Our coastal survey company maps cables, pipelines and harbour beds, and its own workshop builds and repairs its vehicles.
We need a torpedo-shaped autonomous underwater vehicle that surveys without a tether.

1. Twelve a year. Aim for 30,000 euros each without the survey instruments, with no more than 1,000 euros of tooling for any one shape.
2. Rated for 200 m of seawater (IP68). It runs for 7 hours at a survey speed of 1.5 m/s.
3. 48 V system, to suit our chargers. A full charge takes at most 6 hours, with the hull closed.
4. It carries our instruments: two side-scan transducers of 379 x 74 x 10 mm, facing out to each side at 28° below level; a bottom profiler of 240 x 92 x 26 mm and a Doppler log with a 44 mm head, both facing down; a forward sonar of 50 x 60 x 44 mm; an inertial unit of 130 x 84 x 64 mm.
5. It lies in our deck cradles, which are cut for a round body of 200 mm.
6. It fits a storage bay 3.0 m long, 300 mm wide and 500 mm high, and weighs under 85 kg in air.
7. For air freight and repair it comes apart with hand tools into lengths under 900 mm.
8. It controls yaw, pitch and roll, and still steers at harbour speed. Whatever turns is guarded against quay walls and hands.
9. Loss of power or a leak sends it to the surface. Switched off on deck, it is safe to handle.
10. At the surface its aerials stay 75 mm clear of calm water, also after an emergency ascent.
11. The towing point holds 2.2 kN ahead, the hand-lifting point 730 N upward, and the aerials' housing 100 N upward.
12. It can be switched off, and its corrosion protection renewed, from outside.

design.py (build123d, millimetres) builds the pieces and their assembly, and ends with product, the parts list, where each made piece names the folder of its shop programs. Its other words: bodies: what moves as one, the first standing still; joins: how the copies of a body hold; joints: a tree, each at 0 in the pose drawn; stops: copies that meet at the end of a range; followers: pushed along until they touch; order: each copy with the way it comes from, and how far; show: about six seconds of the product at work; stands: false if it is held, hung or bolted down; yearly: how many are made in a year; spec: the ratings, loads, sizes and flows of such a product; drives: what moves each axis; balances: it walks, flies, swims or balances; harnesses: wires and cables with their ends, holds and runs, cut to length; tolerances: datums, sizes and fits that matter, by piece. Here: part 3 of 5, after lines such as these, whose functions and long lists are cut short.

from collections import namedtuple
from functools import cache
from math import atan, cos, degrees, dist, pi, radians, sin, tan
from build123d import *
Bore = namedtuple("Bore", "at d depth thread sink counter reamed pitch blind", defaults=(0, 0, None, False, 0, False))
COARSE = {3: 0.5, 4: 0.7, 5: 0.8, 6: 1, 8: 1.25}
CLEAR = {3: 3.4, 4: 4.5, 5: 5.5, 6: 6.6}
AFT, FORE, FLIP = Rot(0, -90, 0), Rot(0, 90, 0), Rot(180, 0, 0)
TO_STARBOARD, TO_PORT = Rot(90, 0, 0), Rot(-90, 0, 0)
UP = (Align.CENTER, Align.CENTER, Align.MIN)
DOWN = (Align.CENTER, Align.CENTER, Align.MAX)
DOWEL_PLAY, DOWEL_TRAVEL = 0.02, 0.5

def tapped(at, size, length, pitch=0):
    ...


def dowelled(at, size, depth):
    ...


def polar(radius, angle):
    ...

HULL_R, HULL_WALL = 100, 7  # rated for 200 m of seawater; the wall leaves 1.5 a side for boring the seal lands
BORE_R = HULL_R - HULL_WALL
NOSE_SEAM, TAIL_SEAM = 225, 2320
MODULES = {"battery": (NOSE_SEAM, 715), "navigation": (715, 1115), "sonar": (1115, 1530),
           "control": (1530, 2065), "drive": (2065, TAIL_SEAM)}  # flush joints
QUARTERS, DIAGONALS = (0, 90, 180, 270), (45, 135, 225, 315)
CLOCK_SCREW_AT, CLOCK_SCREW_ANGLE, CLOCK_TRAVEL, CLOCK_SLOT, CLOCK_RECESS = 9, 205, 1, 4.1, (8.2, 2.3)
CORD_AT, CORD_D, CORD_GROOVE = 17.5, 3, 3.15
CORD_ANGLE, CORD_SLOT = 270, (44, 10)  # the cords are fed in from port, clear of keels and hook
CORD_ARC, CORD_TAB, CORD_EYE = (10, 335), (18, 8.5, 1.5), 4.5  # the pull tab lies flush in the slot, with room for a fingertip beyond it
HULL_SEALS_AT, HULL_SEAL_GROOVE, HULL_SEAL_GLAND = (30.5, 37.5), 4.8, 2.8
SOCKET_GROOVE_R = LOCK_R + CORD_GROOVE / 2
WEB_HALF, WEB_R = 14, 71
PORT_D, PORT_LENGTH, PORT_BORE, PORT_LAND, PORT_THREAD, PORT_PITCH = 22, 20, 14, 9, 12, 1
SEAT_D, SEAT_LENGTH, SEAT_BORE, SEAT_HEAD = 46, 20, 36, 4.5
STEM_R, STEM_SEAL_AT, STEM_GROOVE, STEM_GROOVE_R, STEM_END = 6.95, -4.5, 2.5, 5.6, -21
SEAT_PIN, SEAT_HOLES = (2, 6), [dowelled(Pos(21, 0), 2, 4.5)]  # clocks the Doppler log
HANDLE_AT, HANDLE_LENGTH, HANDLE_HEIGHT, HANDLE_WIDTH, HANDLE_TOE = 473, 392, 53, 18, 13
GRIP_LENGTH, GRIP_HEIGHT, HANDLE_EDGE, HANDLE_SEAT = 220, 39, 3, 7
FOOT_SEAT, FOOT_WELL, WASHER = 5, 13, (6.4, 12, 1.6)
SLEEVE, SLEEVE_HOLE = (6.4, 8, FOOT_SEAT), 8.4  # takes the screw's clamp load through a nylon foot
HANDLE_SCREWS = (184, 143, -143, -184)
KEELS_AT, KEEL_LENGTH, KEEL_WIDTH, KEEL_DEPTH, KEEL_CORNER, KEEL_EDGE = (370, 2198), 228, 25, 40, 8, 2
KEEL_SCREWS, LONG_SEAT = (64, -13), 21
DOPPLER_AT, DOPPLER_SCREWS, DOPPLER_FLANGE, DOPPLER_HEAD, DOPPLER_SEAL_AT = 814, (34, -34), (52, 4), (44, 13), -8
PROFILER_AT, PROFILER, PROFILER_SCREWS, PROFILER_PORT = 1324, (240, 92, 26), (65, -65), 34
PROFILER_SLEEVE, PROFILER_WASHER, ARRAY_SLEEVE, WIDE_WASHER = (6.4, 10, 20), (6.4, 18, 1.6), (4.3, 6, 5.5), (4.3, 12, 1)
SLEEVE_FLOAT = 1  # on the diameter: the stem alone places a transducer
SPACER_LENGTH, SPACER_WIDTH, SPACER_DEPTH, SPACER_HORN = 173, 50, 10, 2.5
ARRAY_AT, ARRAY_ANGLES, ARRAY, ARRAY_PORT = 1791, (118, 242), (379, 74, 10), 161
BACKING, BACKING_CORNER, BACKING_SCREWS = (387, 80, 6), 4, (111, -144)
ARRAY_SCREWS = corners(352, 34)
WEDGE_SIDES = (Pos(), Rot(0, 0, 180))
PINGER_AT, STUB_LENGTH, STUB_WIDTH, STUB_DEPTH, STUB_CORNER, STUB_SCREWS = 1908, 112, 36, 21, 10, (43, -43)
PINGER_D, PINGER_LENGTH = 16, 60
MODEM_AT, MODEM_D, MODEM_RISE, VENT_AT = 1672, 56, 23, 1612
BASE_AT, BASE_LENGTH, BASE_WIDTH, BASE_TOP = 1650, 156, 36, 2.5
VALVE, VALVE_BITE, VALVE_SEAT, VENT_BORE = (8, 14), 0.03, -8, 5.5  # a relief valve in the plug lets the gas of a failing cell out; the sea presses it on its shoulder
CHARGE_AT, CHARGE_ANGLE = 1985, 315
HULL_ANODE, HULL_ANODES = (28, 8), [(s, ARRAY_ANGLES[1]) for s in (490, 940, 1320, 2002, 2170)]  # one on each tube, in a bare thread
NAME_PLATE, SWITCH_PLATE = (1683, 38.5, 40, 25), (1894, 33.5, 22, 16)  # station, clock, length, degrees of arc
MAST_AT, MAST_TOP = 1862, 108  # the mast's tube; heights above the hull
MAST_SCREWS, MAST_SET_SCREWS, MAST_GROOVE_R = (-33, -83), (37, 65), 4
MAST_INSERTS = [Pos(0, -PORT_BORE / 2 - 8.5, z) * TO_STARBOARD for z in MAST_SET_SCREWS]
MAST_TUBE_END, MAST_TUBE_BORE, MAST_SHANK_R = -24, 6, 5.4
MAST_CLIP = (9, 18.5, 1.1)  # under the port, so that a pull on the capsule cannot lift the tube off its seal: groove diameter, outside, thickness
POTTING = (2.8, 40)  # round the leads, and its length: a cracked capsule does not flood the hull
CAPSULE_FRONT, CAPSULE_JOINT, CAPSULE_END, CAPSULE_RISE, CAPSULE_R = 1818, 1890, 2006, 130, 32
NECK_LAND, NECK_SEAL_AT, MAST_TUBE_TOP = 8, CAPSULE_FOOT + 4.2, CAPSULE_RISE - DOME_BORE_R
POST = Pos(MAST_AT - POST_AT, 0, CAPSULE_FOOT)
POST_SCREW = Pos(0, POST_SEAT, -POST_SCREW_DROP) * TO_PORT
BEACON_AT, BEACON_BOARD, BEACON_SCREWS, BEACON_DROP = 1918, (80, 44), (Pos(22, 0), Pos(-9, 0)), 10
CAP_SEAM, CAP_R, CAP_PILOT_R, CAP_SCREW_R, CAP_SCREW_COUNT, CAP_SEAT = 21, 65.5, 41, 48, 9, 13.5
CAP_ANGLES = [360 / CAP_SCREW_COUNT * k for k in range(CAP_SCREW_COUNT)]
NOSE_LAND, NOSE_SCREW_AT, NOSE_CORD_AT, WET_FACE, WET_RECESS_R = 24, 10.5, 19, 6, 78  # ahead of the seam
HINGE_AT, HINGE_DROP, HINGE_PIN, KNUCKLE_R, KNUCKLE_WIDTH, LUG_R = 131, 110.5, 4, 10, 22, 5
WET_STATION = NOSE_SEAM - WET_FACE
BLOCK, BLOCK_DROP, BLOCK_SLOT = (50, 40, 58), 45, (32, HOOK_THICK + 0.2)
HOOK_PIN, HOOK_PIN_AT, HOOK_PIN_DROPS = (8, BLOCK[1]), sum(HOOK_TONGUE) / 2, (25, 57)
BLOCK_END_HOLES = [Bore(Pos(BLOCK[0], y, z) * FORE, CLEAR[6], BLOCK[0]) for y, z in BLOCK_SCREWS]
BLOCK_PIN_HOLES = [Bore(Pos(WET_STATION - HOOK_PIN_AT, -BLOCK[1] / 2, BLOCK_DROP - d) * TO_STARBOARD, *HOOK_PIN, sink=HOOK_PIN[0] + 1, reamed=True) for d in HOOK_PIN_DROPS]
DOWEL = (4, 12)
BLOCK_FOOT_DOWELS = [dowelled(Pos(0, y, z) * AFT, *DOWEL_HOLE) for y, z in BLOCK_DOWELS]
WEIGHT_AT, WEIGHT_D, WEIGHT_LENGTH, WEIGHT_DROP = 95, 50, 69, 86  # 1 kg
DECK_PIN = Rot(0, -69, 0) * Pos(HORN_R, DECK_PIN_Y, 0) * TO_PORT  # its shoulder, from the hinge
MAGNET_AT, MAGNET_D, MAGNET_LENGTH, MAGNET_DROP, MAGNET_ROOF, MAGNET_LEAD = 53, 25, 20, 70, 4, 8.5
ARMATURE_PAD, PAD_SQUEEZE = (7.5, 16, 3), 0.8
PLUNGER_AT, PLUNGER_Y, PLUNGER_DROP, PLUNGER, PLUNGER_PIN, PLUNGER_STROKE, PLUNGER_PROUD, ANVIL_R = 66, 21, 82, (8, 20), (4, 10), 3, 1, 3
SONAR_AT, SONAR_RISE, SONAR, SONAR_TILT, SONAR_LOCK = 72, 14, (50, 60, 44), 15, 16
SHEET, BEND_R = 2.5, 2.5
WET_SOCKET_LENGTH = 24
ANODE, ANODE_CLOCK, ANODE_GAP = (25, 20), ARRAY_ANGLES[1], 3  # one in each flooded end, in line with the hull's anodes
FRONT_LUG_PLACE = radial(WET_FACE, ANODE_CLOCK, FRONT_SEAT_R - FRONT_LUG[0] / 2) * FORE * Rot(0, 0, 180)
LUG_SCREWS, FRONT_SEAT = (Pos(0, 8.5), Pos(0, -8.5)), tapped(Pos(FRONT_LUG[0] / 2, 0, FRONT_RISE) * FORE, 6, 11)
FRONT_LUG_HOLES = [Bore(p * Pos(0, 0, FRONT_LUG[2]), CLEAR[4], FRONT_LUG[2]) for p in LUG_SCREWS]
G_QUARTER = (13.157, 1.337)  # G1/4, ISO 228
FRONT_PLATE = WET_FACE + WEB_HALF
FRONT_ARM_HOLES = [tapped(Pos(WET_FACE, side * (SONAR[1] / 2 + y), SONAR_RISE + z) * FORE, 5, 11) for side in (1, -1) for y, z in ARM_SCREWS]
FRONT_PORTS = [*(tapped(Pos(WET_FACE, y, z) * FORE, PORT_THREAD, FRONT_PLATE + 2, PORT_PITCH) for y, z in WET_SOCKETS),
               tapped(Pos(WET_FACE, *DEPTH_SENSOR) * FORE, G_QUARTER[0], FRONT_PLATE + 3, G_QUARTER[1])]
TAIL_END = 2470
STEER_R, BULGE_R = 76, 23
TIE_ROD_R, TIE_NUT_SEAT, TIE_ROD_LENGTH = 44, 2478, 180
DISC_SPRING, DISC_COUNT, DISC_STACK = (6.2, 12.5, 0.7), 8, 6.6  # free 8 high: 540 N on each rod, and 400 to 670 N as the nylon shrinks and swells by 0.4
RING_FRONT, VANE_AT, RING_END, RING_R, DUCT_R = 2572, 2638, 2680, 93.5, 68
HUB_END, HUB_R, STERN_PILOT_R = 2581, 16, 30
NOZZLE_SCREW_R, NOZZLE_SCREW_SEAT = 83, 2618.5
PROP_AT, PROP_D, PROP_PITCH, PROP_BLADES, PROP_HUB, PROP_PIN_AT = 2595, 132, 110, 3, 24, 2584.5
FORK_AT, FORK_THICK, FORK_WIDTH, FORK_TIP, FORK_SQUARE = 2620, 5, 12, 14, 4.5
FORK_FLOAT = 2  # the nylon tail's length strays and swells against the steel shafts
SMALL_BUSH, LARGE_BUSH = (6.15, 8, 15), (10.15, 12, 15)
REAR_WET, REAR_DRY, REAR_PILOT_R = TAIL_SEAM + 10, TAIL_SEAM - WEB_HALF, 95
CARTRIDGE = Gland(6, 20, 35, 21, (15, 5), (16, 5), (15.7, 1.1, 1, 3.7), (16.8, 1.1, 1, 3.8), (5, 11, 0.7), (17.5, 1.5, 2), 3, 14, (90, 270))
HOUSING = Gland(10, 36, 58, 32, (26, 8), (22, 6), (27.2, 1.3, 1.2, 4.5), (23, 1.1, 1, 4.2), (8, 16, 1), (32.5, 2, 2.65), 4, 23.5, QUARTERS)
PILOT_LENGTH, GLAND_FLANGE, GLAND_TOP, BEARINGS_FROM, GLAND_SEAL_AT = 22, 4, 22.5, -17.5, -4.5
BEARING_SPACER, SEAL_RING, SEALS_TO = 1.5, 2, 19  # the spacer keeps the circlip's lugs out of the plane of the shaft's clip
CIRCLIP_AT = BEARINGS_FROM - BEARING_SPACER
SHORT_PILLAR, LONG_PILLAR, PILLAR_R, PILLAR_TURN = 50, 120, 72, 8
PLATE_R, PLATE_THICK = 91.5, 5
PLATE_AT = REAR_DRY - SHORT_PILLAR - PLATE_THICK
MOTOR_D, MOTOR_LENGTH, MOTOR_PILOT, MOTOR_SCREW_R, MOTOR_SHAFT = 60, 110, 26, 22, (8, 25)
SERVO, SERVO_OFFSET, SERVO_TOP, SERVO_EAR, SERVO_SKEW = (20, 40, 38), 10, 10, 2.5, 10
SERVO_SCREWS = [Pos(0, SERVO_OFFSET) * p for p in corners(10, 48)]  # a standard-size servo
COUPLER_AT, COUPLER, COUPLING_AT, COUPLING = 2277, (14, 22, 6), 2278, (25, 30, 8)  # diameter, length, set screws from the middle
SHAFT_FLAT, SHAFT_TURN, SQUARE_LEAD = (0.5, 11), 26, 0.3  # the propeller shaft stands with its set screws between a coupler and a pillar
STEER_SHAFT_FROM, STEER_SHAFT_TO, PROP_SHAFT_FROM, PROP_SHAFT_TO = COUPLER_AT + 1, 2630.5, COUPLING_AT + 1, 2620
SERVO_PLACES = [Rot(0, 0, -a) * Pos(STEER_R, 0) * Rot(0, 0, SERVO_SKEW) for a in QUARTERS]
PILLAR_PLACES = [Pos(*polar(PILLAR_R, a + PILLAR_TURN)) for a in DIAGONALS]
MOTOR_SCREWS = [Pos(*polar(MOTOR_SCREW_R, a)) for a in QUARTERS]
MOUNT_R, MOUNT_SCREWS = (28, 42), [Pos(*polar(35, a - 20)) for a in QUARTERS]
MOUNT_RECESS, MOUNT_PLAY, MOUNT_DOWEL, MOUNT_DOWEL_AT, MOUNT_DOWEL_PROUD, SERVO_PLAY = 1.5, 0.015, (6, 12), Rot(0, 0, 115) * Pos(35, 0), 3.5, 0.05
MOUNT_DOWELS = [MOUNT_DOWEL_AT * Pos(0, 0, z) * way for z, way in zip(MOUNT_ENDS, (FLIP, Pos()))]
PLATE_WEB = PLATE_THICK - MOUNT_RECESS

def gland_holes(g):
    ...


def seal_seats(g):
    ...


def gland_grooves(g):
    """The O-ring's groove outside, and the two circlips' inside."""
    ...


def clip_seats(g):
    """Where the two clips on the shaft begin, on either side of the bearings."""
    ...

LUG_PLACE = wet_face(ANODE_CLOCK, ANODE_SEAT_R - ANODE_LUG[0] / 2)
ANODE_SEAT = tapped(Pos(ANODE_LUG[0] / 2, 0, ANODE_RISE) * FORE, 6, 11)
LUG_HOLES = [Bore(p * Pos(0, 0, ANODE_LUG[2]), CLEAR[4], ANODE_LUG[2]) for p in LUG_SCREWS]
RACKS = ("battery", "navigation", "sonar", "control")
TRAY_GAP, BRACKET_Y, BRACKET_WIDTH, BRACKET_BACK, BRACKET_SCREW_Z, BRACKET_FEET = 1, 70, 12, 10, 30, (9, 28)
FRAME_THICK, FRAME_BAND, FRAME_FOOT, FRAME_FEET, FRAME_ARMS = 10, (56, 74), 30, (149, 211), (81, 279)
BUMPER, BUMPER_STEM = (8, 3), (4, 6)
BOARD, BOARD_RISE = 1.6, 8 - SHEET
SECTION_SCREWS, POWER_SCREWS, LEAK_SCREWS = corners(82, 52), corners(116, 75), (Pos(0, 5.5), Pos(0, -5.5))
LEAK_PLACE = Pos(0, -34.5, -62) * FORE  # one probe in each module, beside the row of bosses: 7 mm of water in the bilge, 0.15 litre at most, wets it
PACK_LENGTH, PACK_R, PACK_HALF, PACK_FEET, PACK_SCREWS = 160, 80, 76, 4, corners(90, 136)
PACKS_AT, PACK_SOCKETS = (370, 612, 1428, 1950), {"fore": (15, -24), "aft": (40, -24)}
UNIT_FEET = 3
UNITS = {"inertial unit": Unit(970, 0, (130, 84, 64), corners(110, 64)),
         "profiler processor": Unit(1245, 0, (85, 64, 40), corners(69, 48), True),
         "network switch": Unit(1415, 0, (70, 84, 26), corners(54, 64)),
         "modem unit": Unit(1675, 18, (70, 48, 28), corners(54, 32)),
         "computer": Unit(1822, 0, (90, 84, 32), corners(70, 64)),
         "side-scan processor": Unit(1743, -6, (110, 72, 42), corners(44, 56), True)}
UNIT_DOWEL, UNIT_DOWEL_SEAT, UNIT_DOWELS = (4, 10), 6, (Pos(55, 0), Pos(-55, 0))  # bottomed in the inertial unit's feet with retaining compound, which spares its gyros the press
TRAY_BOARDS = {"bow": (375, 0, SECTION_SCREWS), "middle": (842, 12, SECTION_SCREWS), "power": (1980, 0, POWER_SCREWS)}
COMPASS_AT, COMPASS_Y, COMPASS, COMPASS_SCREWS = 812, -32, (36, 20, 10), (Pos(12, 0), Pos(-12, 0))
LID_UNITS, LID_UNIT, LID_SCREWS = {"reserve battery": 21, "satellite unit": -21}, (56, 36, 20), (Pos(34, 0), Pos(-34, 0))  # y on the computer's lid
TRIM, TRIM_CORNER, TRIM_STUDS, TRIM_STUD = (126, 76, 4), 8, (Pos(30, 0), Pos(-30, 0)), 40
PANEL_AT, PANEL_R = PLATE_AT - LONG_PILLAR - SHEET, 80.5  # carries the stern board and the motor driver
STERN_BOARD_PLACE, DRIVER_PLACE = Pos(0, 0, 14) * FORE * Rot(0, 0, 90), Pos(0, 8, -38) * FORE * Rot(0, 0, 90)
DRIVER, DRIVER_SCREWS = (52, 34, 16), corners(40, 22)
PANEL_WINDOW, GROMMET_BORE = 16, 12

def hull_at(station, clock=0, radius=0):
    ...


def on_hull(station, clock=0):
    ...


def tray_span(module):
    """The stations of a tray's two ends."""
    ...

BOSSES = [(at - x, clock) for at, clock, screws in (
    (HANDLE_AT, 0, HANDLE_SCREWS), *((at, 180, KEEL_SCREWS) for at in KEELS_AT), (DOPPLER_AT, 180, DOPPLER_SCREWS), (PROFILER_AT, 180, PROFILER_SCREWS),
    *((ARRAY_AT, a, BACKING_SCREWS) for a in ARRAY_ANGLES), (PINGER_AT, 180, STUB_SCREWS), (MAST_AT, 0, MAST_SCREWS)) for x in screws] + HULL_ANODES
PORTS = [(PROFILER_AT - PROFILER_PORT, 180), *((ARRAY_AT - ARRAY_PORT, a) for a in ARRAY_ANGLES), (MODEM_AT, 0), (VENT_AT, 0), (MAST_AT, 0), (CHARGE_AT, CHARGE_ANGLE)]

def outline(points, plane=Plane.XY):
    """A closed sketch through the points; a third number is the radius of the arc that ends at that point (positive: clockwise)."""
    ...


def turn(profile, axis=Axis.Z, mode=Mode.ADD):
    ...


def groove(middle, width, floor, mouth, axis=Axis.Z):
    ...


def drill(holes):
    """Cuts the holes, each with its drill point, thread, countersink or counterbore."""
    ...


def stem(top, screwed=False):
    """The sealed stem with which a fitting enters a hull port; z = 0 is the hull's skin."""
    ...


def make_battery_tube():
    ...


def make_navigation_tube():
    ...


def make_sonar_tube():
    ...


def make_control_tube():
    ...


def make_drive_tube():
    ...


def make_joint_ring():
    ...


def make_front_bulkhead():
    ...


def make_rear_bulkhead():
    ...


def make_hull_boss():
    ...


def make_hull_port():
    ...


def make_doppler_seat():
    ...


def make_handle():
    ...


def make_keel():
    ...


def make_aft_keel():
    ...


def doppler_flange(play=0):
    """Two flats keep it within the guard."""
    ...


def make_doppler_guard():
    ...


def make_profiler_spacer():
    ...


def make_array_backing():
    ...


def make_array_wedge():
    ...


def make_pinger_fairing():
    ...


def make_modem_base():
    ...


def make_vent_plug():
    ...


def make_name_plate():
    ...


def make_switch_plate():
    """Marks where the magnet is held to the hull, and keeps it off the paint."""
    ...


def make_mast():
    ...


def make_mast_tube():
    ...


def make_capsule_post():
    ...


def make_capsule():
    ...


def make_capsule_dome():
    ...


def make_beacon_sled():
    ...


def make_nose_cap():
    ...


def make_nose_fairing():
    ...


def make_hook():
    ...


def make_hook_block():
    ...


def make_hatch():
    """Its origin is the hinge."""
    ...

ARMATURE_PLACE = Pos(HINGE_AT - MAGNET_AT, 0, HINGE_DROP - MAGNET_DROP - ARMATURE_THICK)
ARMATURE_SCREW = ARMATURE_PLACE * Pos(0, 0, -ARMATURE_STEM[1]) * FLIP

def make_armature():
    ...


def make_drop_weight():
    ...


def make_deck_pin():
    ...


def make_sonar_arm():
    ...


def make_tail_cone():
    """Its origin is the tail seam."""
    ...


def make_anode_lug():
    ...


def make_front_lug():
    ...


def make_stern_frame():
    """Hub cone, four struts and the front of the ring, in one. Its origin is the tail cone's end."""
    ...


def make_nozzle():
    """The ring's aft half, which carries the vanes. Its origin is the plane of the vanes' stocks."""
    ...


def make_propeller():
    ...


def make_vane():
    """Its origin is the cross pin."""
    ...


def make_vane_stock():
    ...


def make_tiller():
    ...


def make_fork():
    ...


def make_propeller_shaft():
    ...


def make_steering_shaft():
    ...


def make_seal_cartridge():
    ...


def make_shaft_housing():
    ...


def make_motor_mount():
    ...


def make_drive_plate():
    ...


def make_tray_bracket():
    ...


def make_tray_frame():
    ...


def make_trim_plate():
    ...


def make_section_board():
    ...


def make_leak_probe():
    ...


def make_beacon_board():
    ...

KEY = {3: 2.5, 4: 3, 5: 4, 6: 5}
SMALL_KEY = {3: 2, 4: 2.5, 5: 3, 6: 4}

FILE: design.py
def hexagon(across, z, height, mode=Mode.ADD):
    with BuildSketch(Plane.XY.offset(z), mode=Mode.PRIVATE) as sketch:
        RegularPolygon(across / 2, 6, major_radius=False)
    extrude(sketch.sketch, height, mode=mode)


def screw(d, length, head, key):
    with BuildPart() as part:
        turn([(-length, 0), (-length, 0.39 * d), (0.11 * d - length, d / 2), *head, (head[-1][0], 0)])
        hexagon(key, head[-1][0], -0.4 * d, Mode.SUBTRACT)
    return part.part


@cache
def cap_screw(d, length):
    r = {3: 2.75, 4: 3.5, 5: 4.25, 6: 5}[d]
    return screw(d, length, [(0, d / 2), (0, r), (0.9 * d, r), (d, 0.9 * r)], KEY[d])


@cache
def button_screw(d, length):
    return screw(d, length, [(0, d / 2), (0, 0.95 * d), (0.08 * d, 0.95 * d), (0.55 * d, 0.42 * d, 1.1 * d)], SMALL_KEY[d])


@cache
def sunk_screw(d, length):
    return screw(d, length, [(-0.62 * d, d / 2), (0, 1.12 * d)], SMALL_KEY[d])


@cache
def set_screw(d, length):
    return screw(d, length, [(0, d / 2)], d / 2)


@cache
def make_tapping_screw():
    return screw(2.9, 9.5, [(0, 1.45), (0, 2.75), (1.4, 2.75), (2.4, 1.8)], 2)


@cache
def sleeve(bore, outside, length):
    with BuildPart() as part:
        turn([(0, bore / 2), (0, outside / 2), (length, outside / 2), (length, bore / 2)])
    return part.part


@cache
def insert(d, length):
    with BuildPart() as part:
        turn([(0, d / 2), (0, d / 2 + 0.5), (-length, d / 2 + 0.5), (-length, d / 2)])
    return part.part


@cache
def dowel(d, length):
    with BuildPart() as part:
        Cylinder(d / 2, length, align=UP)
        chamfer(part.edges().filter_by(GeomType.CIRCLE), d / 10)
    return part.part


@cache
def o_ring(bore, cord):
    with BuildPart() as part:
        Torus((bore + cord) / 2, cord / 2)
    return part.part


@cache
def make_locking_cord():
    (start, arc), face, r = CORD_ARC, 0.4 - HULL_R, SOCKET_GROOVE_R - CORD_D / 2 - 0.05
    with BuildPart() as cord:
        with BuildSketch(Plane.XZ.rotated((start, 0, 0))):
            with Locations((0, -r)):
                Circle(CORD_D / 2)
        revolve(axis=Axis.X, revolution_arc=arc)
        neck = [*(polar(r + side, start - 89) for side in (-1, 1)), (CORD_TAB[0] / 2 - 1, face), (CORD_TAB[0] / 2 - 3, face + CORD_TAB[2])]
        extrude(outline(neck, Plane.YZ), 1, both=True)
        with BuildSketch(Plane.XY.offset(face)):
            SlotOverall(*CORD_TAB[:2], rotation=90)
            with Locations((0, -CORD_EYE)):
                Circle(CORD_EYE / 2, mode=Mode.SUBTRACT)
        extrude(amount=CORD_TAB[2])
    return cord.part


@cache
def lock_nut(d):
    across, body, height = {3: (5.5, 2.4, 4), 4: (7, 3.2, 5), 6: (10, 5.2, 7), 8: (13, 6.8, 9.2)}[d]
    with BuildPart() as part:
        hexagon(across, 0, body)
        turn([(body, 0), (body, 0.47 * across), (height, 0.4 * across), (height, 0)])
        Cylinder(d / 2, height, align=UP, mode=Mode.SUBTRACT)
    return part.part


@cache
def make_tie_rod():
    with BuildPart() as rod:
        Cylinder(3, TIE_ROD_LENGTH, align=DOWN)
        chamfer(rod.edges().filter_by(GeomType.CIRCLE), 0.6)
    return rod.part


@cache
def make_tie_spring():
    """Discs that face each other in turn; the two at the ends bear with their rims."""
    (bore, outside, thick), pitch = DISC_SPRING, DISC_STACK / DISC_COUNT
    with BuildPart() as stack:
        turn([(0, bore / 2), (0, outside / 2), (DISC_STACK, outside / 2), (DISC_STACK, bore / 2)])
        for k in range(DISC_COUNT + 1):
            mouth, root = (outside / 2, bore / 2 + 0.3) if k % 2 else (bore / 2, outside / 2 - 2)
            turn([(k * pitch + thick - pitch, mouth), (k * pitch + pitch - thick, mouth), (k * pitch, root)], mode=Mode.SUBTRACT)
    return stack.part


@cache
def make_bumper():
    (d, height), (stem_d, length) = BUMPER, BUMPER_STEM
    with BuildPart() as bumper:
        turn([(-length, 0), (-length, stem_d / 2), (0, stem_d / 2), (0, d / 2), (1, d / 2), (height, d / 2 - 2), (height, 0)])
    return bumper.part


@cache
def make_trim_stud():
    with BuildPart() as stud:
        Cylinder(3, TRIM_STUD, align=UP)
        chamfer(stud.edges().sort_by(Axis.Z)[-1], 0.6)
    return stud.part


@cache
def make_grommet():
    bore, r = GROMMET_BORE / 2, PANEL_WINDOW / 2
    with BuildPart() as grommet:
        turn([(2, bore), (2, r + 1), (0, r + 2), (0, r), (-SHEET, r), (-SHEET, r + 0.8), (-SHEET - 2, r - 0.5), (-SHEET - 2, bore)])
    return grommet.part


@cache
def pillar(length):
    with BuildPart() as part:
        hexagon(8, 0, length)
        Cylinder(2.5, 10, align=DOWN)
        with Locations((0, 0, length)):
            Cylinder(2.5, 12, align=DOWN, mode=Mode.SUBTRACT)
    return part.part


def race_d(g):
    return g.shaft + 0.32 * (g.bearing[0] - g.shaft)


def inner_ring(g):
    return sleeve(g.shaft, race_d(g), g.bearing[1])


def outer_ring(g):
    return sleeve(race_d(g) + 0.1, *g.bearing)


def bearing_spacer(g):
    return sleeve(g.bearing[0] - 2.5, g.bearing[0] - 0.1, BEARING_SPACER)


def seal_ring(g):
    return sleeve(g.shaft + 0.2, g.seal[0] - 0.1, SEAL_RING)


@cache
def lip_seal(g):
    r, (outside, width) = g.shaft / 2, g.seal
    with BuildPart() as seal:
        turn([(0, r + 0.3), (0, outside / 2), (width, outside / 2), (width, outside / 2 - 1.5), (1.5, outside / 2 - 1.5), (1.5, r + 2), (width - 1, r + 1.5), (width - 1, r), (width - 2, r)])
    return seal.part


@cache
def circlip(size):
    """DIN 472, with the lugs for the pliers."""
    r, (thick, lug) = size[0] / 2, size[2:]
    with BuildPart() as clip:
        with BuildSketch():
            Circle(r)
            Circle(0.78 * r, mode=Mode.SUBTRACT)
            Rectangle(2 * r, r, align=(Align.MIN, Align.CENTER), mode=Mode.SUBTRACT)
            with Locations([polar(r - 0.55 * lug, a) for a in (-35, 35)]):
                Circle(0.45 * lug)
                Circle(0.22 * lug, mode=Mode.SUBTRACT)
        extrude(amount=-thick)
    return clip.part


@cache
def e_clip(size):
    seat, outside, thick = size
    with BuildPart() as clip:
        with BuildSketch():
            Circle(outside / 2)
            Circle(seat / 2, mode=Mode.SUBTRACT)
            Rectangle(outside, 0.85 * seat, align=(Align.MIN, Align.CENTER), mode=Mode.SUBTRACT)
        extrude(amount=thick)
    return clip.part


def coupling_holes(size):
    d, _, reach = size
    return [Bore(Pos(d / 2, 0, z) * FORE, 3 if d < 20 else 4, d / 2 - 2, d / 2 - 2, pitch=COARSE[3 if d < 20 else 4]) for z in (-reach, reach)]


@cache
def jaw_coupling(size, first, second):
    r, half = size[0] / 2, size[1] / 2
    with BuildPart() as part:
        turn([(-half, first / 2), (-half, r), (-half / 4, r), (-half / 4, r - 0.5), (half / 4, r - 0.5), (half / 4, r), (half, r), (half, second / 2),
              (1, second / 2), (1, 0), (-1, 0), (-1, first / 2)])
        drill(coupling_holes(size))
    return part.part


# ================================================================ bought units
MOTOR_HOLES = [tapped(p, 4, 9) for p in MOTOR_SCREWS]
PACK_HOLES = [tapped(p, 5, 11) for p in PACK_SCREWS]
SONAR_HOLES = [tapped(Pos(x, side * SONAR[1] / 2, 0) * way, 5, 11) for side, way in ((1, TO_PORT), (-1, TO_STARBOARD)) for x in (0, -SONAR_LOCK)]
MAGNET_HOLES = [tapped(Pos(0, 0, MAGNET_LENGTH), 4, 8)]
LID_TOP = UNIT_FEET + UNITS["computer"].size[2]
LID_HOLES = [tapped(p * Pos(0, y, LID_TOP), 4, 8) for y in LID_UNITS.values() for p in LID_SCREWS]
MOTOR_ROTOR = (30, 80)


def make_motor_stator():
    r = MOTOR_D / 2
    with BuildPart() as stator:
        turn([(2.5, MOTOR_SHAFT[0] / 2 + 0.04), (2.5, MOTOR_PILOT / 2), (0, MOTOR_PILOT / 2), (0, r - 1), (-1, r), (2 - MOTOR_LENGTH, r), (-MOTOR_LENGTH, r - 2), (-MOTOR_LENGTH, 0),
              (-MOTOR_ROTOR[1] - 12.1, 0), (-MOTOR_ROTOR[1] - 12.1, MOTOR_ROTOR[0] / 2 + 0.5), (-11.9, MOTOR_ROTOR[0] / 2 + 0.5), (-11.9, MOTOR_SHAFT[0] / 2 + 0.04)])
        drill(MOTOR_HOLES)
    return stator.part


def flatted_shaft(d, start, end):
    turn([(start, 0), (start, d / 2), (end - 0.4, d / 2), (end, d / 2 - 0.4), (end, 0)])
    with Locations((d / 2 - SHAFT_FLAT[0], 0, end)):
        Box(d, d, SHAFT_FLAT[1], align=(Align.MIN, Align.CENTER, Align.MAX), mode=Mode.SUBTRACT)


def make_motor_rotor():
    with BuildPart() as rotor:
        flatted_shaft(MOTOR_SHAFT[0], -12, MOTOR_SHAFT[1])
        with Locations((0, 0, -12)):
            Cylinder(MOTOR_ROTOR[0] / 2, MOTOR_ROTOR[1], align=DOWN)
    return rotor.part


@cache
def make_servo_case():
    with BuildPart() as case:
        with BuildSketch(Plane.XY.offset(SERVO_TOP)):
            with Locations((0, SERVO_OFFSET)):
                RectangleRounded(*SERVO[:2], 3)
        extrude(amount=-SERVO[2])
        with BuildSketch():
            with Locations((0, SERVO_OFFSET)):
                RectangleRounded(SERVO[0] - 2, SERVO[1] + 15, 3)
            with Locations(SERVO_SCREWS):
                Circle(CLEAR[3] / 2, mode=Mode.SUBTRACT)
        extrude(amount=-SERVO_EAR)
        turn([(SERVO_TOP, 0), (SERVO_TOP, 3.04), (4.05, 3.04), (4.05, 7.5), (-0.05, 7.5), (-0.05, 0)], mode=Mode.SUBTRACT)
    return case.part


@cache
def make_servo_output():
    with BuildPart() as output:
        flatted_shaft(CARTRIDGE.shaft, 0, COUPLER_AT - PLATE_AT - 1.5)
        Cylinder(7, 4, align=UP)
    return output.part


@cache
def make_battery_pack():
    with BuildPart() as pack:
        with BuildSketch(Plane.YZ) as section:
            with Locations((0, SHEET)):
                Circle(PACK_R)
            with Locations((0, -PACK_FEET)):
                Rectangle(2 * PACK_HALF, PACK_R, align=(Align.CENTER, Align.MAX), mode=Mode.INTERSECT)
            fillet(section.vertices().group_by(Axis.Y)[-1], 2)
        extrude(amount=PACK_LENGTH / 2, both=True)
        with Locations(PACK_SCREWS):
            Cylinder(5, PACK_FEET, align=DOWN)
        with Locations((PACK_LENGTH / 2, *PACK_SOCKETS["fore"]), (-PACK_LENGTH / 2, *PACK_SOCKETS["aft"])):
            Box(2 * MOUTH_DEPTH, *MOUTHS["MR60"], mode=Mode.SUBTRACT)
        drill(PACK_HOLES)
    return pack.part


# Each unit's sockets: (plug, end of the case: 1 forward or -1 aft, y, height from the unit's seat)
SOCKETS = {"inertial unit": {"net": ("RJ45", -1, -25, 20)},
           "profiler processor": {"net": ("RJ45", 1, -18, 26), "transducer": ("Micro-Fit 2", 1, 14, 22)},
           "network switch": {"profiler": ("RJ45", 1, 30, 16), "inertial": ("RJ45", 1, -10, 16), "bow": ("RJ45", 1, -30, 16),
                              "computer": ("RJ45", -1, -28, 16), "side-scan": ("RJ45", -1, -4, 16), "supply": ("Micro-Fit 2", -1, 28, 16)},
           "modem unit": {"transducer": ("Micro-Fit 2", 1, 0, 18), "serial": ("Micro-Fit 2x2", -1, 8, 18)},
           "computer": {"net": ("RJ45", 1, -26, 18), "serial": ("Micro-Fit 2x2", 1, 14, 18), "bus": ("Micro-Fit 2x4", -1, 20, 20),
                        "satellite": ("Micro-Fit 2x2", 1, -6, 18), "radio": ("SMA", -1, -12, 22)},
           "reserve battery": {"beacon": ("JST PH 2", -1, -8, 12), "satellite": ("JST PH 2", 1, -6, 12)},
           "satellite unit": {"aerial": ("SMA", -1, -7, 12), "strobe": ("JST GH 2", -1, 9, 12), "serial": ("Micro-Fit 2x2", 1, -8, 12), "reserve": ("JST PH 2", 1, 9, 12)},
           "side-scan processor": {"net": ("RJ45", 1, 0, 16), "starboard": ("Micro-Fit 2", 1, 24, 32), "port": ("Micro-Fit 2", 1, -24, 32)}}
MOUTH_DEPTH = 2  # down to the contacts
MOUTHS = {"RJ45": (14, 13.4), "Micro-Fit 2": (4.4, 7.4), "Micro-Fit 2x2": (7.4, 7.4), "Micro-Fit 2x4": (13.4, 7.4), "SMA": (8.4, 8.4),
          "XT60": (16, 8.6), "MR60": (19.4, 8.4), "MR30": (12.2, 6), "JST XH 5": (15.2, 6.2), "JST XH 4": (12.8, 6.2), "JST PH 2": (6.2, 5), "JST GH 2": (5, 5)}
DRIVER_SOCKETS = {"supply": ("XT60", 13, -7), "phases": ("MR30", 13, 8), "hall": ("JST XH 5", -10, 8), "control": ("JST XH 4", -12, -7)}


def unit_holes(screws):
    return [tapped(p * FLIP, 4, 7) for p in screws]


def mouths(name, length):
    with BuildPart(mode=Mode.PRIVATE) as tool:
        for plug, end, y, z in SOCKETS[name].values():
            with Locations((end * (length - MOUTH_DEPTH) / 2, y, z)):
                Box(MOUTH_DEPTH, *MOUTHS[plug])
    add(tool.part, mode=Mode.SUBTRACT)


def cased_unit(name):
    unit, dowels = UNITS[name], UNIT_DOWELS if name == "inertial unit" else ()
    with BuildPart() as case:
        with BuildSketch(Plane.YZ):
            with Locations((0, UNIT_FEET + unit.size[2] / 2)):
                RectangleRounded(*unit.size[1:], 3)
        extrude(amount=unit.size[0] / 2, both=True)
        with Locations(*unit.screws, *dowels):
            Cylinder(4.5, UNIT_FEET, align=UP)
        mouths(name, unit.size[0])
        drill(unit_holes(unit.screws) + [dowelled(p * FLIP, UNIT_DOWEL[0] + DOWEL_PLAY, UNIT_DOWEL_SEAT) for p in dowels] + (LID_HOLES if name == "computer" else []))
    return case.part


def make_motor_driver():
    with BuildPart() as driver:
        with BuildSketch():
            RectangleRounded(*DRIVER[:2], 3)
        extrude(amount=DRIVER[2])
        for plug, x, y in DRIVER_SOCKETS.values():
            with Locations((x, -y, DRIVER[2])):
                Box(*MOUTHS[plug], MOUTH_DEPTH, align=DOWN, mode=Mode.SUBTRACT)
        drill(unit_holes(DRIVER_SCREWS))
    return driver.part


def make_compass():
    with BuildPart() as compass:
        with BuildSketch():
            RectangleRounded(*COMPASS[:2], 3)
        extrude(amount=COMPASS[2])
        drill(unit_holes(COMPASS_SCREWS))
    return compass.part


def lid_unit(name):
    with BuildPart() as case:
        with BuildSketch():
            RectangleRounded(*LID_UNIT[:2], 4)
        extrude(amount=LID_UNIT[2])
        with BuildSketch():
            SlotOverall(LID_UNIT[0] + 24, 12)
            with Locations(*LID_SCREWS):
                Circle(CLEAR[4] / 2, mode=Mode.SUBTRACT)
        extrude(amount=SHEET)
        mouths(name, LID_UNIT[0])
    return case.part


REED = (28, 8, 6)


def make_reed_switch():
    with BuildPart() as switch:
        Box(*REED, align=DOWN)
    return switch.part


def make_forward_sonar():
    with BuildPart() as sonar:
        Box(*SONAR)
        fillet(sonar.edges().filter_by(Axis.Y), 5)
        drill(SONAR_HOLES)
    return sonar.part


def make_magnet():
    with BuildPart() as magnet:
        Cylinder(MAGNET_D / 2, MAGNET_LENGTH, align=UP)
        drill(MAGNET_HOLES)
    return magnet.part


def make_plunger_body():
    """Its mouth is the origin; the pin's collar stops on the lip."""
    (d, length), bore = PLUNGER, PLUNGER_PIN[0] / 2 + 0.1
    lip = PLUNGER_PIN[1] - PLUNGER_PROUD - PLUNGER_STROKE
    with BuildPart() as body:
        turn([(0, bore), (0, d / 2), (length - 0.5, d / 2), (length, d / 2 - 0.5), (length, 0), (length - 1, 0), (length - 1, bore + 1), (lip, bore + 1), (lip, bore)])
    return body.part


def make_plunger_pin():
    r, length = PLUNGER_PIN[0] / 2, PLUNGER_PIN[1]
    with BuildPart() as pin:
        turn([(0, 0), (0, r - 0.5), (0.5, r), (length, r), (length, r + 1), (length + 2, r + 1), (length + 2, 0)])
    return pin.part


@cache
def bulkhead_fitting(thread, length, mouth):
    """Screws into the bulkhead and seals on its face by an O-ring."""
    with BuildPart() as fitting:
        hexagon(22, 0, 8)
        turn([(-FRONT_PLATE, 0), (-FRONT_PLATE, thread / 2), (0, thread / 2), (0, 9.5), (length, 9.5), (length, mouth / 2), (length - MOUTH_DEPTH, mouth / 2), (length - MOUTH_DEPTH, 0)])
        turn([(0, 7.3), (0, 9.4), (1.2, 9.4), (1.2, 7.3)], mode=Mode.SUBTRACT)
    return fitting.part


def make_doppler_log():
    r = SEAT_BORE / 2 - 0.04
    with BuildPart() as log:
        turn([(-SEAT_LENGTH, 0), (-SEAT_LENGTH, r - 0.6), (1.5 - SEAT_LENGTH, r), (0, r), (0, DOPPLER_HEAD[0] / 2), (DOPPLER_HEAD[1], DOPPLER_HEAD[0] / 2), (DOPPLER_HEAD[1], 0)])
        extrude(doppler_flange(), DOPPLER_FLANGE[1])
        groove(DOPPLER_SEAL_AT, *gland_grooves(HOUSING)[0][1:], SEAT_BORE)
        with Locations([Rot(0, 0, a) * Pos(12.5, 0, DOPPLER_HEAD[1] - 3.2) * Rot(0, -22, 0) for a in DIAGONALS]):  # the four beams
            Cylinder(7.5, 8, align=UP, mode=Mode.SUBTRACT)
        drill([dowelled(SEAT_HOLES[0].at * FLIP, SEAT_PIN[0] + 0.02, 3)])
    return log.part


def sleeved(at, depth, tube, washer):
    """Takes a sleeve that stands so deep under the face, and sinks its washer."""
    return Bore(at, tube[1] + SLEEVE_FLOAT, depth, counter=(washer[1] + SLEEVE_FLOAT, depth - tube[2]))


def make_profiler():
    with BuildPart() as profiler:
        with BuildSketch(Plane.XY.offset(SPACER_DEPTH)):
            with Locations((-PROFILER_PORT, 0)):
                RectangleRounded(*PROFILER[:2], 5)
        extrude(amount=PROFILER[2])
        fillet(profiler.edges().filter_by(Plane.XY), 2)
        stem(SPACER_DEPTH)
        face = SPACER_DEPTH + PROFILER[2]
        drill([sleeved(Pos(x - PROFILER_PORT, 0, face), face, PROFILER_SLEEVE, PROFILER_WASHER) for x in PROFILER_SCREWS])
    return profiler.part


@cache
def make_side_scan_array():
    with BuildPart() as array:
        with BuildSketch(Plane.XY.offset(BACKING[2])):
            with Locations((-ARRAY_PORT, 0)):
                RectangleRounded(*ARRAY[:2], 7)
        extrude(amount=ARRAY[2])
        chamfer(array.edges().group_by(Axis.Z)[-1], 5)
        stem(BACKING[2])
        drill([sleeved(p * Pos(-ARRAY_PORT, 0, BACKING[2] + ARRAY[2]), ARRAY[2], ARRAY_SLEEVE, WIDE_WASHER) for p in ARRAY_SCREWS])
    return array.part


def make_modem_head():
    r = MODEM_D / 2
    with BuildPart() as head:
        turn([(BASE_TOP, 0), (BASE_TOP, 15), (MODEM_RISE - r * sin(pi / 4), r * cos(pi / 4)), (MODEM_RISE + r, 0, r)])
        stem(BASE_TOP, screwed=True)
    return head.part


def make_charge_socket():
    with BuildPart() as socket:
        stem(0, screwed=True)
        hexagon(19, 0, 3.5)
        turn([(3.5, 0), (3.5, 8), (6, 8), (8, 6, 2), (8, 0)])
    return socket.part


@cache
def anode(d, height, edge):
    with BuildPart() as part:
        turn([(-9, 0), (-9, 3), (0, 3), (0, d / 2), (height - edge, d / 2), (height, d / 2 - edge), (height, 0)])
        hexagon(KEY[6], height, -4, Mode.SUBTRACT)
    return part.part


def make_relief_valve():
    """Inlet below, outlet above, a sprung poppet between them. The body is s6 in the plug's 8 H7 bore; its fine rings bite and seal"""
    r, length = (VALVE[0] + VALVE_BITE) / 2, VALVE[1]
    with BuildPart() as valve:
        turn([(3, 0), (3, 2), (0, 2), (0, r - 0.4), (0.8, r), (length, r), (length, 2.5), (length - 2, 2.5), (length - 2, 0)])
    return valve.part


def make_pinger():
    with BuildPart() as pinger:
        Cylinder(PINGER_D / 2, PINGER_LENGTH, rotation=(0, 90, 0))
    return pinger.part


# ================================================================ where things go
SEAMS = [MODULES[m][1] for m in RACKS]
TUBE_ENDS = [(s, way) for fore, aft in MODULES.values() for s, way in ((fore, 1), (aft, -1))]  # station, and the way into the tube
STEERING = [hull_at(REAR_WET, a, STEER_R) * AFT for a in QUARTERS]
THRUST = hull_at(REAR_WET) * AFT
ROTOR = THRUST * Rot(0, 0, SHAFT_TURN)
PLATE = hull_at(PLATE_AT) * AFT
PANEL = hull_at(PANEL_AT)
HINGE = hull_at(HINGE_AT, 0, -HINGE_DROP)
PLUNGER_PLACE = hull_at(PLUNGER_AT) * Pos(0, PLUNGER_Y, -PLUNGER_DROP)
BULKHEAD = hull_at(NOSE_SEAM)
SONAR_PLACE = hull_at(SONAR_AT, 0, SONAR_RISE) * Rot(0, SONAR_TILT, 0)
FRAMES = [hull_at(tray_span(m)[0]) for m in RACKS]
PROBES = [*(frame * Pos(FRAME_THICK, 0, 0) * LEAK_PLACE for frame in FRAMES), PANEL * LEAK_PLACE]
BRACKETS = [hull_at(s - WEB_HALF) * Pos(0, side * BRACKET_Y) for s in SEAMS for side in (1, -1)]
BOARD_SEATS = {**{name: (hull_at(s) * Pos(0, y), screws) for name, (s, y, screws) in TRAY_BOARDS.items()}, "stern": (PANEL * STERN_BOARD_PLACE, SECTION_SCREWS)}
BEACON = on_hull(BEACON_AT) * Pos(0, 0, CAPSULE_RISE)
NYLON_FEET = [on_hull(at - x, clock) for at, clock, screws in ((DOPPLER_AT, 180, DOPPLER_SCREWS), (PINGER_AT, 180, STUB_SCREWS), (MAST_AT, 0, MAST_SCREWS)) for x in screws]
PROFILER_FEET = [on_hull(PROFILER_AT - x, 180) for x in PROFILER_SCREWS]
ARRAY_FEET = [on_hull(ARRAY_AT, a) * p * Pos(0, 0, BACKING[2]) for a in ARRAY_ANGLES for p in ARRAY_SCREWS]
COMPASS_PLACE = hull_at(COMPASS_AT) * Pos(0, COMPASS_Y)


def lift(z):
    return Pos(0, 0, z)


def unit_place(name):
    if name in LID_UNITS:
        return unit_place("computer") * Pos(0, LID_UNITS[name], LID_TOP)
    unit = UNITS[name]
    return hull_at(unit.station) * Pos(0, unit.y) * (lift(-SHEET) * FLIP if unit.below else Pos())


def along(line, station):
    """A place on a shaft's line."""
    return line * lift(station - REAR_WET)


def bearing_seats(g):
    return [lift(BEARINGS_FROM + k * g.bearing[1]) for k in (0, 1)]


def grub(line, station, shaft, length):
    """A set screw that bears on a shaft's flat."""
    return along(line, station) * Pos(shaft / 2 - SHAFT_FLAT[0] + length, 0) * FORE


if __name__ == "__main__":
    ring, boss, port, backing, arm = make_joint_ring(), make_hull_boss(), make_hull_port(), make_array_backing(), make_sonar_arm()

    cartridge, steering_shaft, fork, stock, tiller, vane = make_seal_cartridge(), make_steering_shaft(), make_fork(), make_vane_stock(), make_tiller(), make_vane()
    tray_frame, trim_plate, section_board, leak_probe = make_tray_frame(), make_trim_plate(), make_section_board(), make_leak_probe()
    wedge, bracket = make_array_wedge(), make_tray_bracket()
    assembly = Compound(children=[
        hull_at(MODULES["battery"][1]) * make_battery_tube(),  # Battery tube-1
        hull_at(MODULES["navigation"][1]) * make_navigation_tube(),  # Navigation tube-1
        hull_at(MODULES["sonar"][1]) * make_sonar_tube(),  # Sonar tube-1
        hull_at(MODULES["control"][1]) * make_control_tube(),  # Control tube-1
        hull_at(TAIL_SEAM) * make_drive_tube(),  # Drive tube-1
        *[hull_at(s) * ring for s in SEAMS],  # Joint ring
        BULKHEAD * make_front_bulkhead(),  # Front bulkhead-1
        hull_at(TAIL_SEAM) * make_rear_bulkhead(),  # Rear bulkhead-1
        *[hull_at(s + way * a) * FORE * o_ring(183, 3.53) for s, way in TUBE_ENDS for a in HULL_SEALS_AT],  # Hull O-ring
        *[hull_at(s + way * CORD_AT, CORD_ANGLE - 180) * make_locking_cord() for s, way in TUBE_ENDS],  # Locking cord
        hull_at(NOSE_SEAM - NOSE_CORD_AT, CORD_ANGLE - 180) * make_locking_cord(),  # Locking cord-11
        *[on_hull(s + way * CLOCK_SCREW_AT, CLOCK_SCREW_ANGLE) * lift(-CLOCK_RECESS[1]) * button_screw(4, 10) for s, way in TUBE_ENDS],  # Clocking screw
        on_hull(NOSE_SEAM - NOSE_SCREW_AT, CLOCK_SCREW_ANGLE) * lift(-CLOCK_RECESS[1]) * button_screw(4, 10),  # Clocking screw-11
        *[on_hull(*where) * boss for where in BOSSES],  # Hull boss
        *[on_hull(*where) * port for where in PORTS],  # Hull port
        *[on_hull(*where) * lift(STEM_SEAL_AT) * o_ring(11, 1.8) for where in PORTS],  # Port O-ring
        on_hull(DOPPLER_AT, 180) * make_doppler_seat(),  # Doppler seat-1
        on_hull(DOPPLER_AT, 180) * SEAT_HOLES[0].at * lift(-3.5) * dowel(*SEAT_PIN),  # Doppler dowel-1
        *[on_hull(*where) * anode(*HULL_ANODE, 5) for where in HULL_ANODES],  # Hull anode

        on_hull(HANDLE_AT) * make_handle(),  # Handle-1
        *[on_hull(HANDLE_AT - x) * lift(HANDLE_SEAT) * cap_screw(6, 16) for x in HANDLE_SCREWS],  # Handle screw
        on_hull(KEELS_AT[0], 180) * make_keel(),  # Keel-1
        on_hull(KEELS_AT[1], 180) * make_aft_keel(),  # Aft keel-1
        *[on_hull(s - x, 180) * lift(LONG_SEAT) * cap_screw(6, 30) for s in KEELS_AT for x in KEEL_SCREWS],  # Keel screw
        on_hull(DOPPLER_AT, 180) * make_doppler_log(),  # Doppler log-1
        on_hull(DOPPLER_AT, 180) * lift(DOPPLER_SEAL_AT) * o_ring(*HOUSING.o_ring[:2]),  # Housing O-ring-1
        on_hull(DOPPLER_AT, 180) * make_doppler_guard(),  # Doppler guard-1
        on_hull(PROFILER_AT, 180) * make_profiler_spacer(),  # Profiler spacer-1
        on_hull(PROFILER_AT - PROFILER_PORT, 180) * make_profiler(),  # Profiler-1
        *[place * sleeve(*PROFILER_SLEEVE) for place in PROFILER_FEET],  # Profiler sleeve
        *[place * lift(PROFILER_SLEEVE[2]) * sleeve(*PROFILER_WASHER) for place in PROFILER_FEET],  # Profiler washer
        *[place * lift(PROFILER_SLEEVE[2] + PROFILER_WASHER[2]) * cap_screw(6, 30) for place in PROFILER_FEET],  # Keel screw
        *[on_hull(ARRAY_AT, a) * backing for a in ARRAY_ANGLES],  # Array backing
        *[on_hull(ARRAY_AT, a) * side * wedge for a in ARRAY_ANGLES for side in WEDGE_SIDES],  # Array wedge
        *[on_hull(ARRAY_AT - x, a) * lift(BACKING[2] - 0.08) * sunk_screw(6, 16) for a in ARRAY_ANGLES for x in BACKING_SCREWS],  # Backing screw
        *[on_hull(ARRAY_AT - ARRAY_PORT, a) * make_side_scan_array() for a in ARRAY_ANGLES],  # Side-scan array
        *[place * sleeve(*ARRAY_SLEEVE) for place in ARRAY_FEET],  # Array sleeve
        *[place * lift(ARRAY_SLEEVE[2]) * sleeve(*WIDE_WASHER) for place in ARRAY_FEET],  # Array washer
        *[place * lift(ARRAY_SLEEVE[2] + WIDE_WASHER[2]) * button_screw(4, 12) for place in ARRAY_FEET],  # Array screw
        on_hull(PINGER_AT, 180) * make_pinger_fairing(),  # Pinger fairing-1
        on_hull(PINGER_AT, 180) * lift(PINGER_D / 2 + 0.05) * make_pinger(),  # Pinger-1
        on_hull(BASE_AT) * make_modem_base(),  # Modem base-1
        on_hull(MODEM_AT) * make_modem_head(),  # Modem head-1
        on_hull(VENT_AT) * make_vent_plug(),  # Vent plug-1
        on_hull(VENT_AT) * lift(VALVE_SEAT) * make_relief_valve(),  # Relief valve-1
        on_hull(CHARGE_AT, CHARGE_ANGLE) * make_charge_socket(),  # Charge socket-1
        hull_at(*NAME_PLATE[:2]) * make_name_plate(),  # Name plate-1
        hull_at(*SWITCH_PLATE[:2]) * make_switch_plate(),  # Switch plate-1
        hull_at(*SWITCH_PLATE[:2], BORE_R - 0.1) * make_reed_switch(),  # Magnetic switch-1
        on_hull(MAST_AT) * make_mast(),  # Mast-1
        *[place * sleeve(*SLEEVE) for place in NYLON_FEET],  # Screw sleeve
        *[place * lift(FOOT_SEAT) * sleeve(*WASHER) for place in NYLON_FEET],  # Fitting washer
        *[place * lift(FOOT_SEAT + WASHER[2]) * cap_screw(6, 16) for place in NYLON_FEET],  # Fitting screw
        on_hull(MAST_AT) * make_mast_tube(),  # Mast tube-1
        on_hull(MAST_AT) * lift(NECK_SEAL_AT) * o_ring(11, 1.8),  # Port O-ring-8
        on_hull(MAST_AT) * POST * make_capsule_post(),  # Capsule post-1
        on_hull(MAST_AT) * POST * POST_SCREW * button_screw(3, 10),  # Post screw-1
        on_hull(MAST_AT) * lift(-PORT_LENGTH - MAST_CLIP[2]) * e_clip(MAST_CLIP),  # Mast clip-1
        on_hull(MAST_AT) * sleeve(POTTING[0], MAST_TUBE_BORE, POTTING[1]),  # Mast potting-1
        *[on_hull(MAST_AT) * place * insert(5, 8) for place in MAST_INSERTS],  # Mast insert
        *[on_hull(MAST_AT) * place * lift(-0.5) * set_screw(5, 8) for place in MAST_INSERTS],  # Mast set screw
        on_hull(CAPSULE_JOINT) * lift(CAPSULE_RISE) * make_capsule(),  # Capsule-1
        on_hull(CAPSULE_JOINT) * lift(CAPSULE_RISE) * make_capsule_dome(),  # Capsule dome-1
        BEACON * make_beacon_sled(),  # Beacon sled-1
        BEACON * lift(-BEACON_DROP) * make_beacon_board(),  # Beacon board-1
        *[BEACON * p * lift(BOARD - BEACON_DROP) * make_tapping_screw() for p in BEACON_SCREWS],  # Beacon screw

        hull_at(0) * make_nose_fairing(),  # Nose fairing-1
        hull_at(0) * make_nose_cap(),  # Nose cap-1
        *[hull_at(CAP_SEAM, a, CAP_SCREW_R) * FORE * insert(4, 8) for a in CAP_ANGLES],  # Nose insert
        *[hull_at(CAP_SEAT, a, CAP_SCREW_R) * FORE * cap_screw(4, 16) for a in CAP_ANGLES],  # Nose screw
        HINGE * make_hook(),  # Hook-1
        hull_at(WET_STATION, 0, -BLOCK_DROP) * make_hook_block(),  # Hook block-1
        *[hull_at(WET_STATION, 0, -BLOCK_DROP) * hole.at * lift(-HOOK_PIN[1]) * dowel(*HOOK_PIN) for hole in BLOCK_PIN_HOLES],  # Hook pin
        *[hull_at(WET_STATION, 0, -BLOCK_DROP) * hole.at * cap_screw(6, 60) for hole in BLOCK_END_HOLES],  # Block screw
        *[hull_at(WET_STATION, 0, -BLOCK_DROP) * hole.at * lift(-DOWEL[1] / 2) * dowel(*DOWEL) for hole in BLOCK_FOOT_DOWELS],  # Block dowel
        HINGE * make_hatch(),  # Hatch-1
        HINGE * TO_PORT * lift(-10) * dowel(HINGE_PIN, 20),  # Hinge pin-1
        HINGE * ARMATURE_PLACE * make_armature(),  # Armature-1
        HINGE * ARMATURE_PLACE * FLIP * sleeve(*ARMATURE_PAD),  # Armature pad-1
        HINGE * ARMATURE_SCREW * sleeve(*WIDE_WASHER),  # Armature washer-1
        HINGE * ARMATURE_SCREW * lift(WIDE_WASHER[2]) * button_screw(4, 6),  # Armature screw-1
        PLUNGER_PLACE * make_plunger_body(),  # Plunger body-1
        PLUNGER_PLACE * lift(-PLUNGER_PROUD) * make_plunger_pin(),  # Plunger pin-1
        HINGE * DECK_PIN * make_deck_pin(),  # Deck pin-1
        HINGE * DECK_PIN * insert(5, 8),  # Deck pin insert-1
        hull_at(MAGNET_AT, 0, -MAGNET_DROP) * make_magnet(),  # Holding magnet-1
        hull_at(MAGNET_AT, 0, MAGNET_LENGTH + MAGNET_ROOF - MAGNET_DROP) * button_screw(4, 10),  # Magnet screw-1
        hull_at(WEIGHT_AT, 0, -WEIGHT_DROP) * make_drop_weight(),  # Drop weight-1
        *[hull_at(WET_STATION, 0, SONAR_RISE) * Rot(a, 0, 0) * Pos(0, SONAR[1] / 2) * arm for a in (0, 180)],  # Sonar arm
        *[BULKHEAD * hole.at * lift(SHEET) * button_screw(5, 12) for hole in FRONT_ARM_HOLES],  # Sonar screw
        SONAR_PLACE * make_forward_sonar(),  # Forward sonar-1
        *[SONAR_PLACE * hole.at * lift(SHEET) * button_screw(5, 12) for hole in SONAR_HOLES],  # Sonar screw
        *[BULKHEAD * hole.at * bulkhead_fitting(PORT_THREAD, WET_SOCKET_LENGTH, 15.4) for hole in FRONT_PORTS[:2]],  # Wet socket
        BULKHEAD * FRONT_PORTS[2].at * bulkhead_fitting(G_QUARTER[0], 12, 4),  # Depth sensor-1
        *[BULKHEAD * hole.at * lift(0.6) * o_ring(15, 1.5) for hole in FRONT_PORTS],  # Fitting O-ring
        *[place * anode(*ANODE, 2) for place in (BULKHEAD * FRONT_LUG_PLACE * FRONT_SEAT.at, hull_at(TAIL_SEAM) * LUG_PLACE * ANODE_SEAT.at)],  # Anode
        BULKHEAD * FRONT_LUG_PLACE * make_front_lug(),  # Front lug-1
        *[BULKHEAD * FRONT_LUG_PLACE * hole.at * cap_screw(4, 60) for hole in FRONT_LUG_HOLES],  # Front lug screw
        hull_at(TAIL_SEAM) * LUG_PLACE * make_anode_lug(),  # Anode lug-1
        *[hull_at(TAIL_SEAM) * LUG_PLACE * hole.at * cap_screw(4, 40) for hole in LUG_HOLES],  # Lug screw

        hull_at(TAIL_SEAM) * make_tail_cone(),  # Tail cone-1
        hull_at(TAIL_END) * make_stern_frame(),  # Stern frame-1
        *[hull_at(REAR_WET - 13 + TIE_ROD_LENGTH, a, TIE_ROD_R) * AFT * make_tie_rod() for a in DIAGONALS],  # Tie rod
        *[hull_at(TIE_NUT_SEAT, a, TIE_ROD_R) * AFT * sleeve(*WASHER) for a in DIAGONALS],  # Tie washer
        *[hull_at(TIE_NUT_SEAT + WASHER[2], a, TIE_ROD_R) * AFT * make_tie_spring() for a in DIAGONALS],  # Tie spring
        *[hull_at(TIE_NUT_SEAT + WASHER[2] + DISC_STACK, a, TIE_ROD_R) * AFT * lock_nut(6) for a in DIAGONALS],  # Tie nut
        hull_at(VANE_AT) * make_nozzle(),  # Nozzle-1
        *[hull_at(VANE_AT, a, NOZZLE_SCREW_R) * FORE * insert(3, 6) for a in DIAGONALS],  # Nozzle insert
        *[hull_at(NOZZLE_SCREW_SEAT, a, NOZZLE_SCREW_R) * FORE * cap_screw(3, 25) for a in DIAGONALS],  # Nozzle screw
        THRUST * make_shaft_housing(),  # Shaft housing-1
        THRUST * lift(GLAND_SEAL_AT) * o_ring(*HOUSING.o_ring[:2]),  # Housing O-ring-2
        *[THRUST * hole.at * cap_screw(4, 12) for hole in gland_holes(HOUSING)],  # Housing screw
        *[THRUST * seat * outer_ring(HOUSING) for seat in bearing_seats(HOUSING)],  # Shaft bearing outer
        *[THRUST * seat * inner_ring(HOUSING) for seat in bearing_seats(HOUSING)],  # Shaft bearing inner
        THRUST * lift(CIRCLIP_AT) * bearing_spacer(HOUSING),  # Shaft bearing spacer-1
        THRUST * lift(CIRCLIP_AT) * circlip(HOUSING.circlip),  # Housing circlip-1
        *[ROTOR * lift(z) * e_clip(HOUSING.clip) for z in clip_seats(HOUSING)],  # Shaft clip
        *[THRUST * lift(z) * lip_seal(HOUSING) for z in seal_seats(HOUSING)],  # Shaft seal
        *[THRUST * lift(z + HOUSING.seal[1]) * seal_ring(HOUSING) for z in seal_seats(HOUSING)],  # Shaft backing ring
        THRUST * lift(SEALS_TO) * FLIP * circlip(HOUSING.seal_circlip),  # Shaft outer circlip-1
        along(ROTOR, PROP_SHAFT_FROM) * make_propeller_shaft(),  # Propeller shaft-1
        along(THRUST, HUB_END - LARGE_BUSH[2]) * sleeve(*LARGE_BUSH),  # Stern bush-1
        along(ROTOR, PROP_PIN_AT) * FORE * lift(-11) * dowel(3, 22),  # Drive pin-1
        along(ROTOR, PROP_AT) * make_propeller(),  # Propeller-1
        along(THRUST, PROP_AT + PROP_HUB / 2) * sleeve(8.4, 16, 1.6),  # Propeller washer-1
        along(THRUST, PROP_AT + PROP_HUB / 2 + 1.6) * lock_nut(8),  # Propeller nut-1
        along(ROTOR, COUPLING_AT) * jaw_coupling(COUPLING, MOTOR_SHAFT[0], HOUSING.shaft),  # Motor coupling-1
        *[grub(ROTOR, COUPLING_AT + side * COUPLING[2], d, 8) * set_screw(4, 8) for side, d in ((-1, MOTOR_SHAFT[0]), (1, HOUSING.shaft))],  # Coupling set screw
        PLATE * make_motor_stator(),  # Motor stator-1
        along(ROTOR, PLATE_AT) * make_motor_rotor(),  # Motor rotor-1
        *[PLATE * p * lift(PLATE_WEB) * cap_screw(4, 10) for p in MOTOR_SCREWS],  # Motor screw
        PLATE * make_drive_plate(),  # Drive plate-1
        PLATE * lift(PLATE_THICK) * make_motor_mount(),  # Motor mount-1
        *[PLATE * lift(PLATE_THICK) * place * lift(MOUNT_DOWEL_PROUD - MOUNT_DOWEL[1]) * dowel(*MOUNT_DOWEL) for place in MOUNT_DOWELS],  # Mount dowel
        *[PLATE * p * FLIP * cap_screw(5, 65) for p in MOUNT_SCREWS],  # Mount screw
        *[PLATE * p * lift(PLATE_THICK + SHORT_PILLAR) * FLIP * pillar(SHORT_PILLAR) for p in PILLAR_PLACES],  # Short pillar
        *[PLATE * p * FLIP * pillar(LONG_PILLAR) for p in PILLAR_PLACES],  # Long pillar
        *[PLATE * p * make_servo_case() for p in SERVO_PLACES],  # Servo case
        *[along(line, PLATE_AT) * make_servo_output() for line in STEERING],  # Servo output
        *[PLATE * p * ear * lift(-SERVO_EAR) * FLIP * cap_screw(3, 6) for p in SERVO_PLACES for ear in SERVO_SCREWS],  # Servo screw
        *[along(line, COUPLER_AT) * jaw_coupling(COUPLER, CARTRIDGE.shaft, CARTRIDGE.shaft) for line in STEERING],  # Servo coupler
        *[grub(line, COUPLER_AT + side * COUPLER[2], CARTRIDGE.shaft, 4) * set_screw(3, 4) for line in STEERING for side in (-1, 1)],  # Coupler set screw
        *[line * cartridge for line in STEERING],  # Seal cartridge
        *[line * lift(GLAND_SEAL_AT) * o_ring(*CARTRIDGE.o_ring[:2]) for line in STEERING],  # Cartridge O-ring
        *[line * hole.at * cap_screw(3, 10) for line in STEERING for hole in gland_holes(CARTRIDGE)],  # Cartridge screw
        *[line * seat * outer_ring(CARTRIDGE) for line in STEERING for seat in bearing_seats(CARTRIDGE)],  # Steering bearing outer
        *[line * seat * inner_ring(CARTRIDGE) for line in STEERING for seat in bearing_seats(CARTRIDGE)],  # Steering bearing inner
        *[line * lift(CIRCLIP_AT) * bearing_spacer(CARTRIDGE) for line in STEERING],  # Steering bearing spacer
        *[line * lift(CIRCLIP_AT) * circlip(CARTRIDGE.circlip) for line in STEERING],  # Cartridge circlip
        *[line * lift(z) * e_clip(CARTRIDGE.clip) for line in STEERING for z in clip_seats(CARTRIDGE)],  # Steering clip
        *[line * lift(z) * lip_seal(CARTRIDGE) for line in STEERING for z in seal_seats(CARTRIDGE)],  # Steering seal
        *[line * lift(z + CARTRIDGE.seal[1]) * seal_ring(CARTRIDGE) for line in STEERING for z in seal_seats(CARTRIDGE)],  # Steering backing ring
        *[line * lift(SEALS_TO) * FLIP * circlip(CARTRIDGE.seal_circlip) for line in STEERING],  # Steering outer circlip
        *[along(line, STEER_SHAFT_FROM) * steering_shaft for line in STEERING],  # Steering shaft
        *[along(line, FORK_AT - FORK_FLOAT - SMALL_BUSH[2]) * sleeve(*SMALL_BUSH) for line in STEERING],  # Small bush
        *[along(line, FORK_AT) * fork for line in STEERING],  # Fork
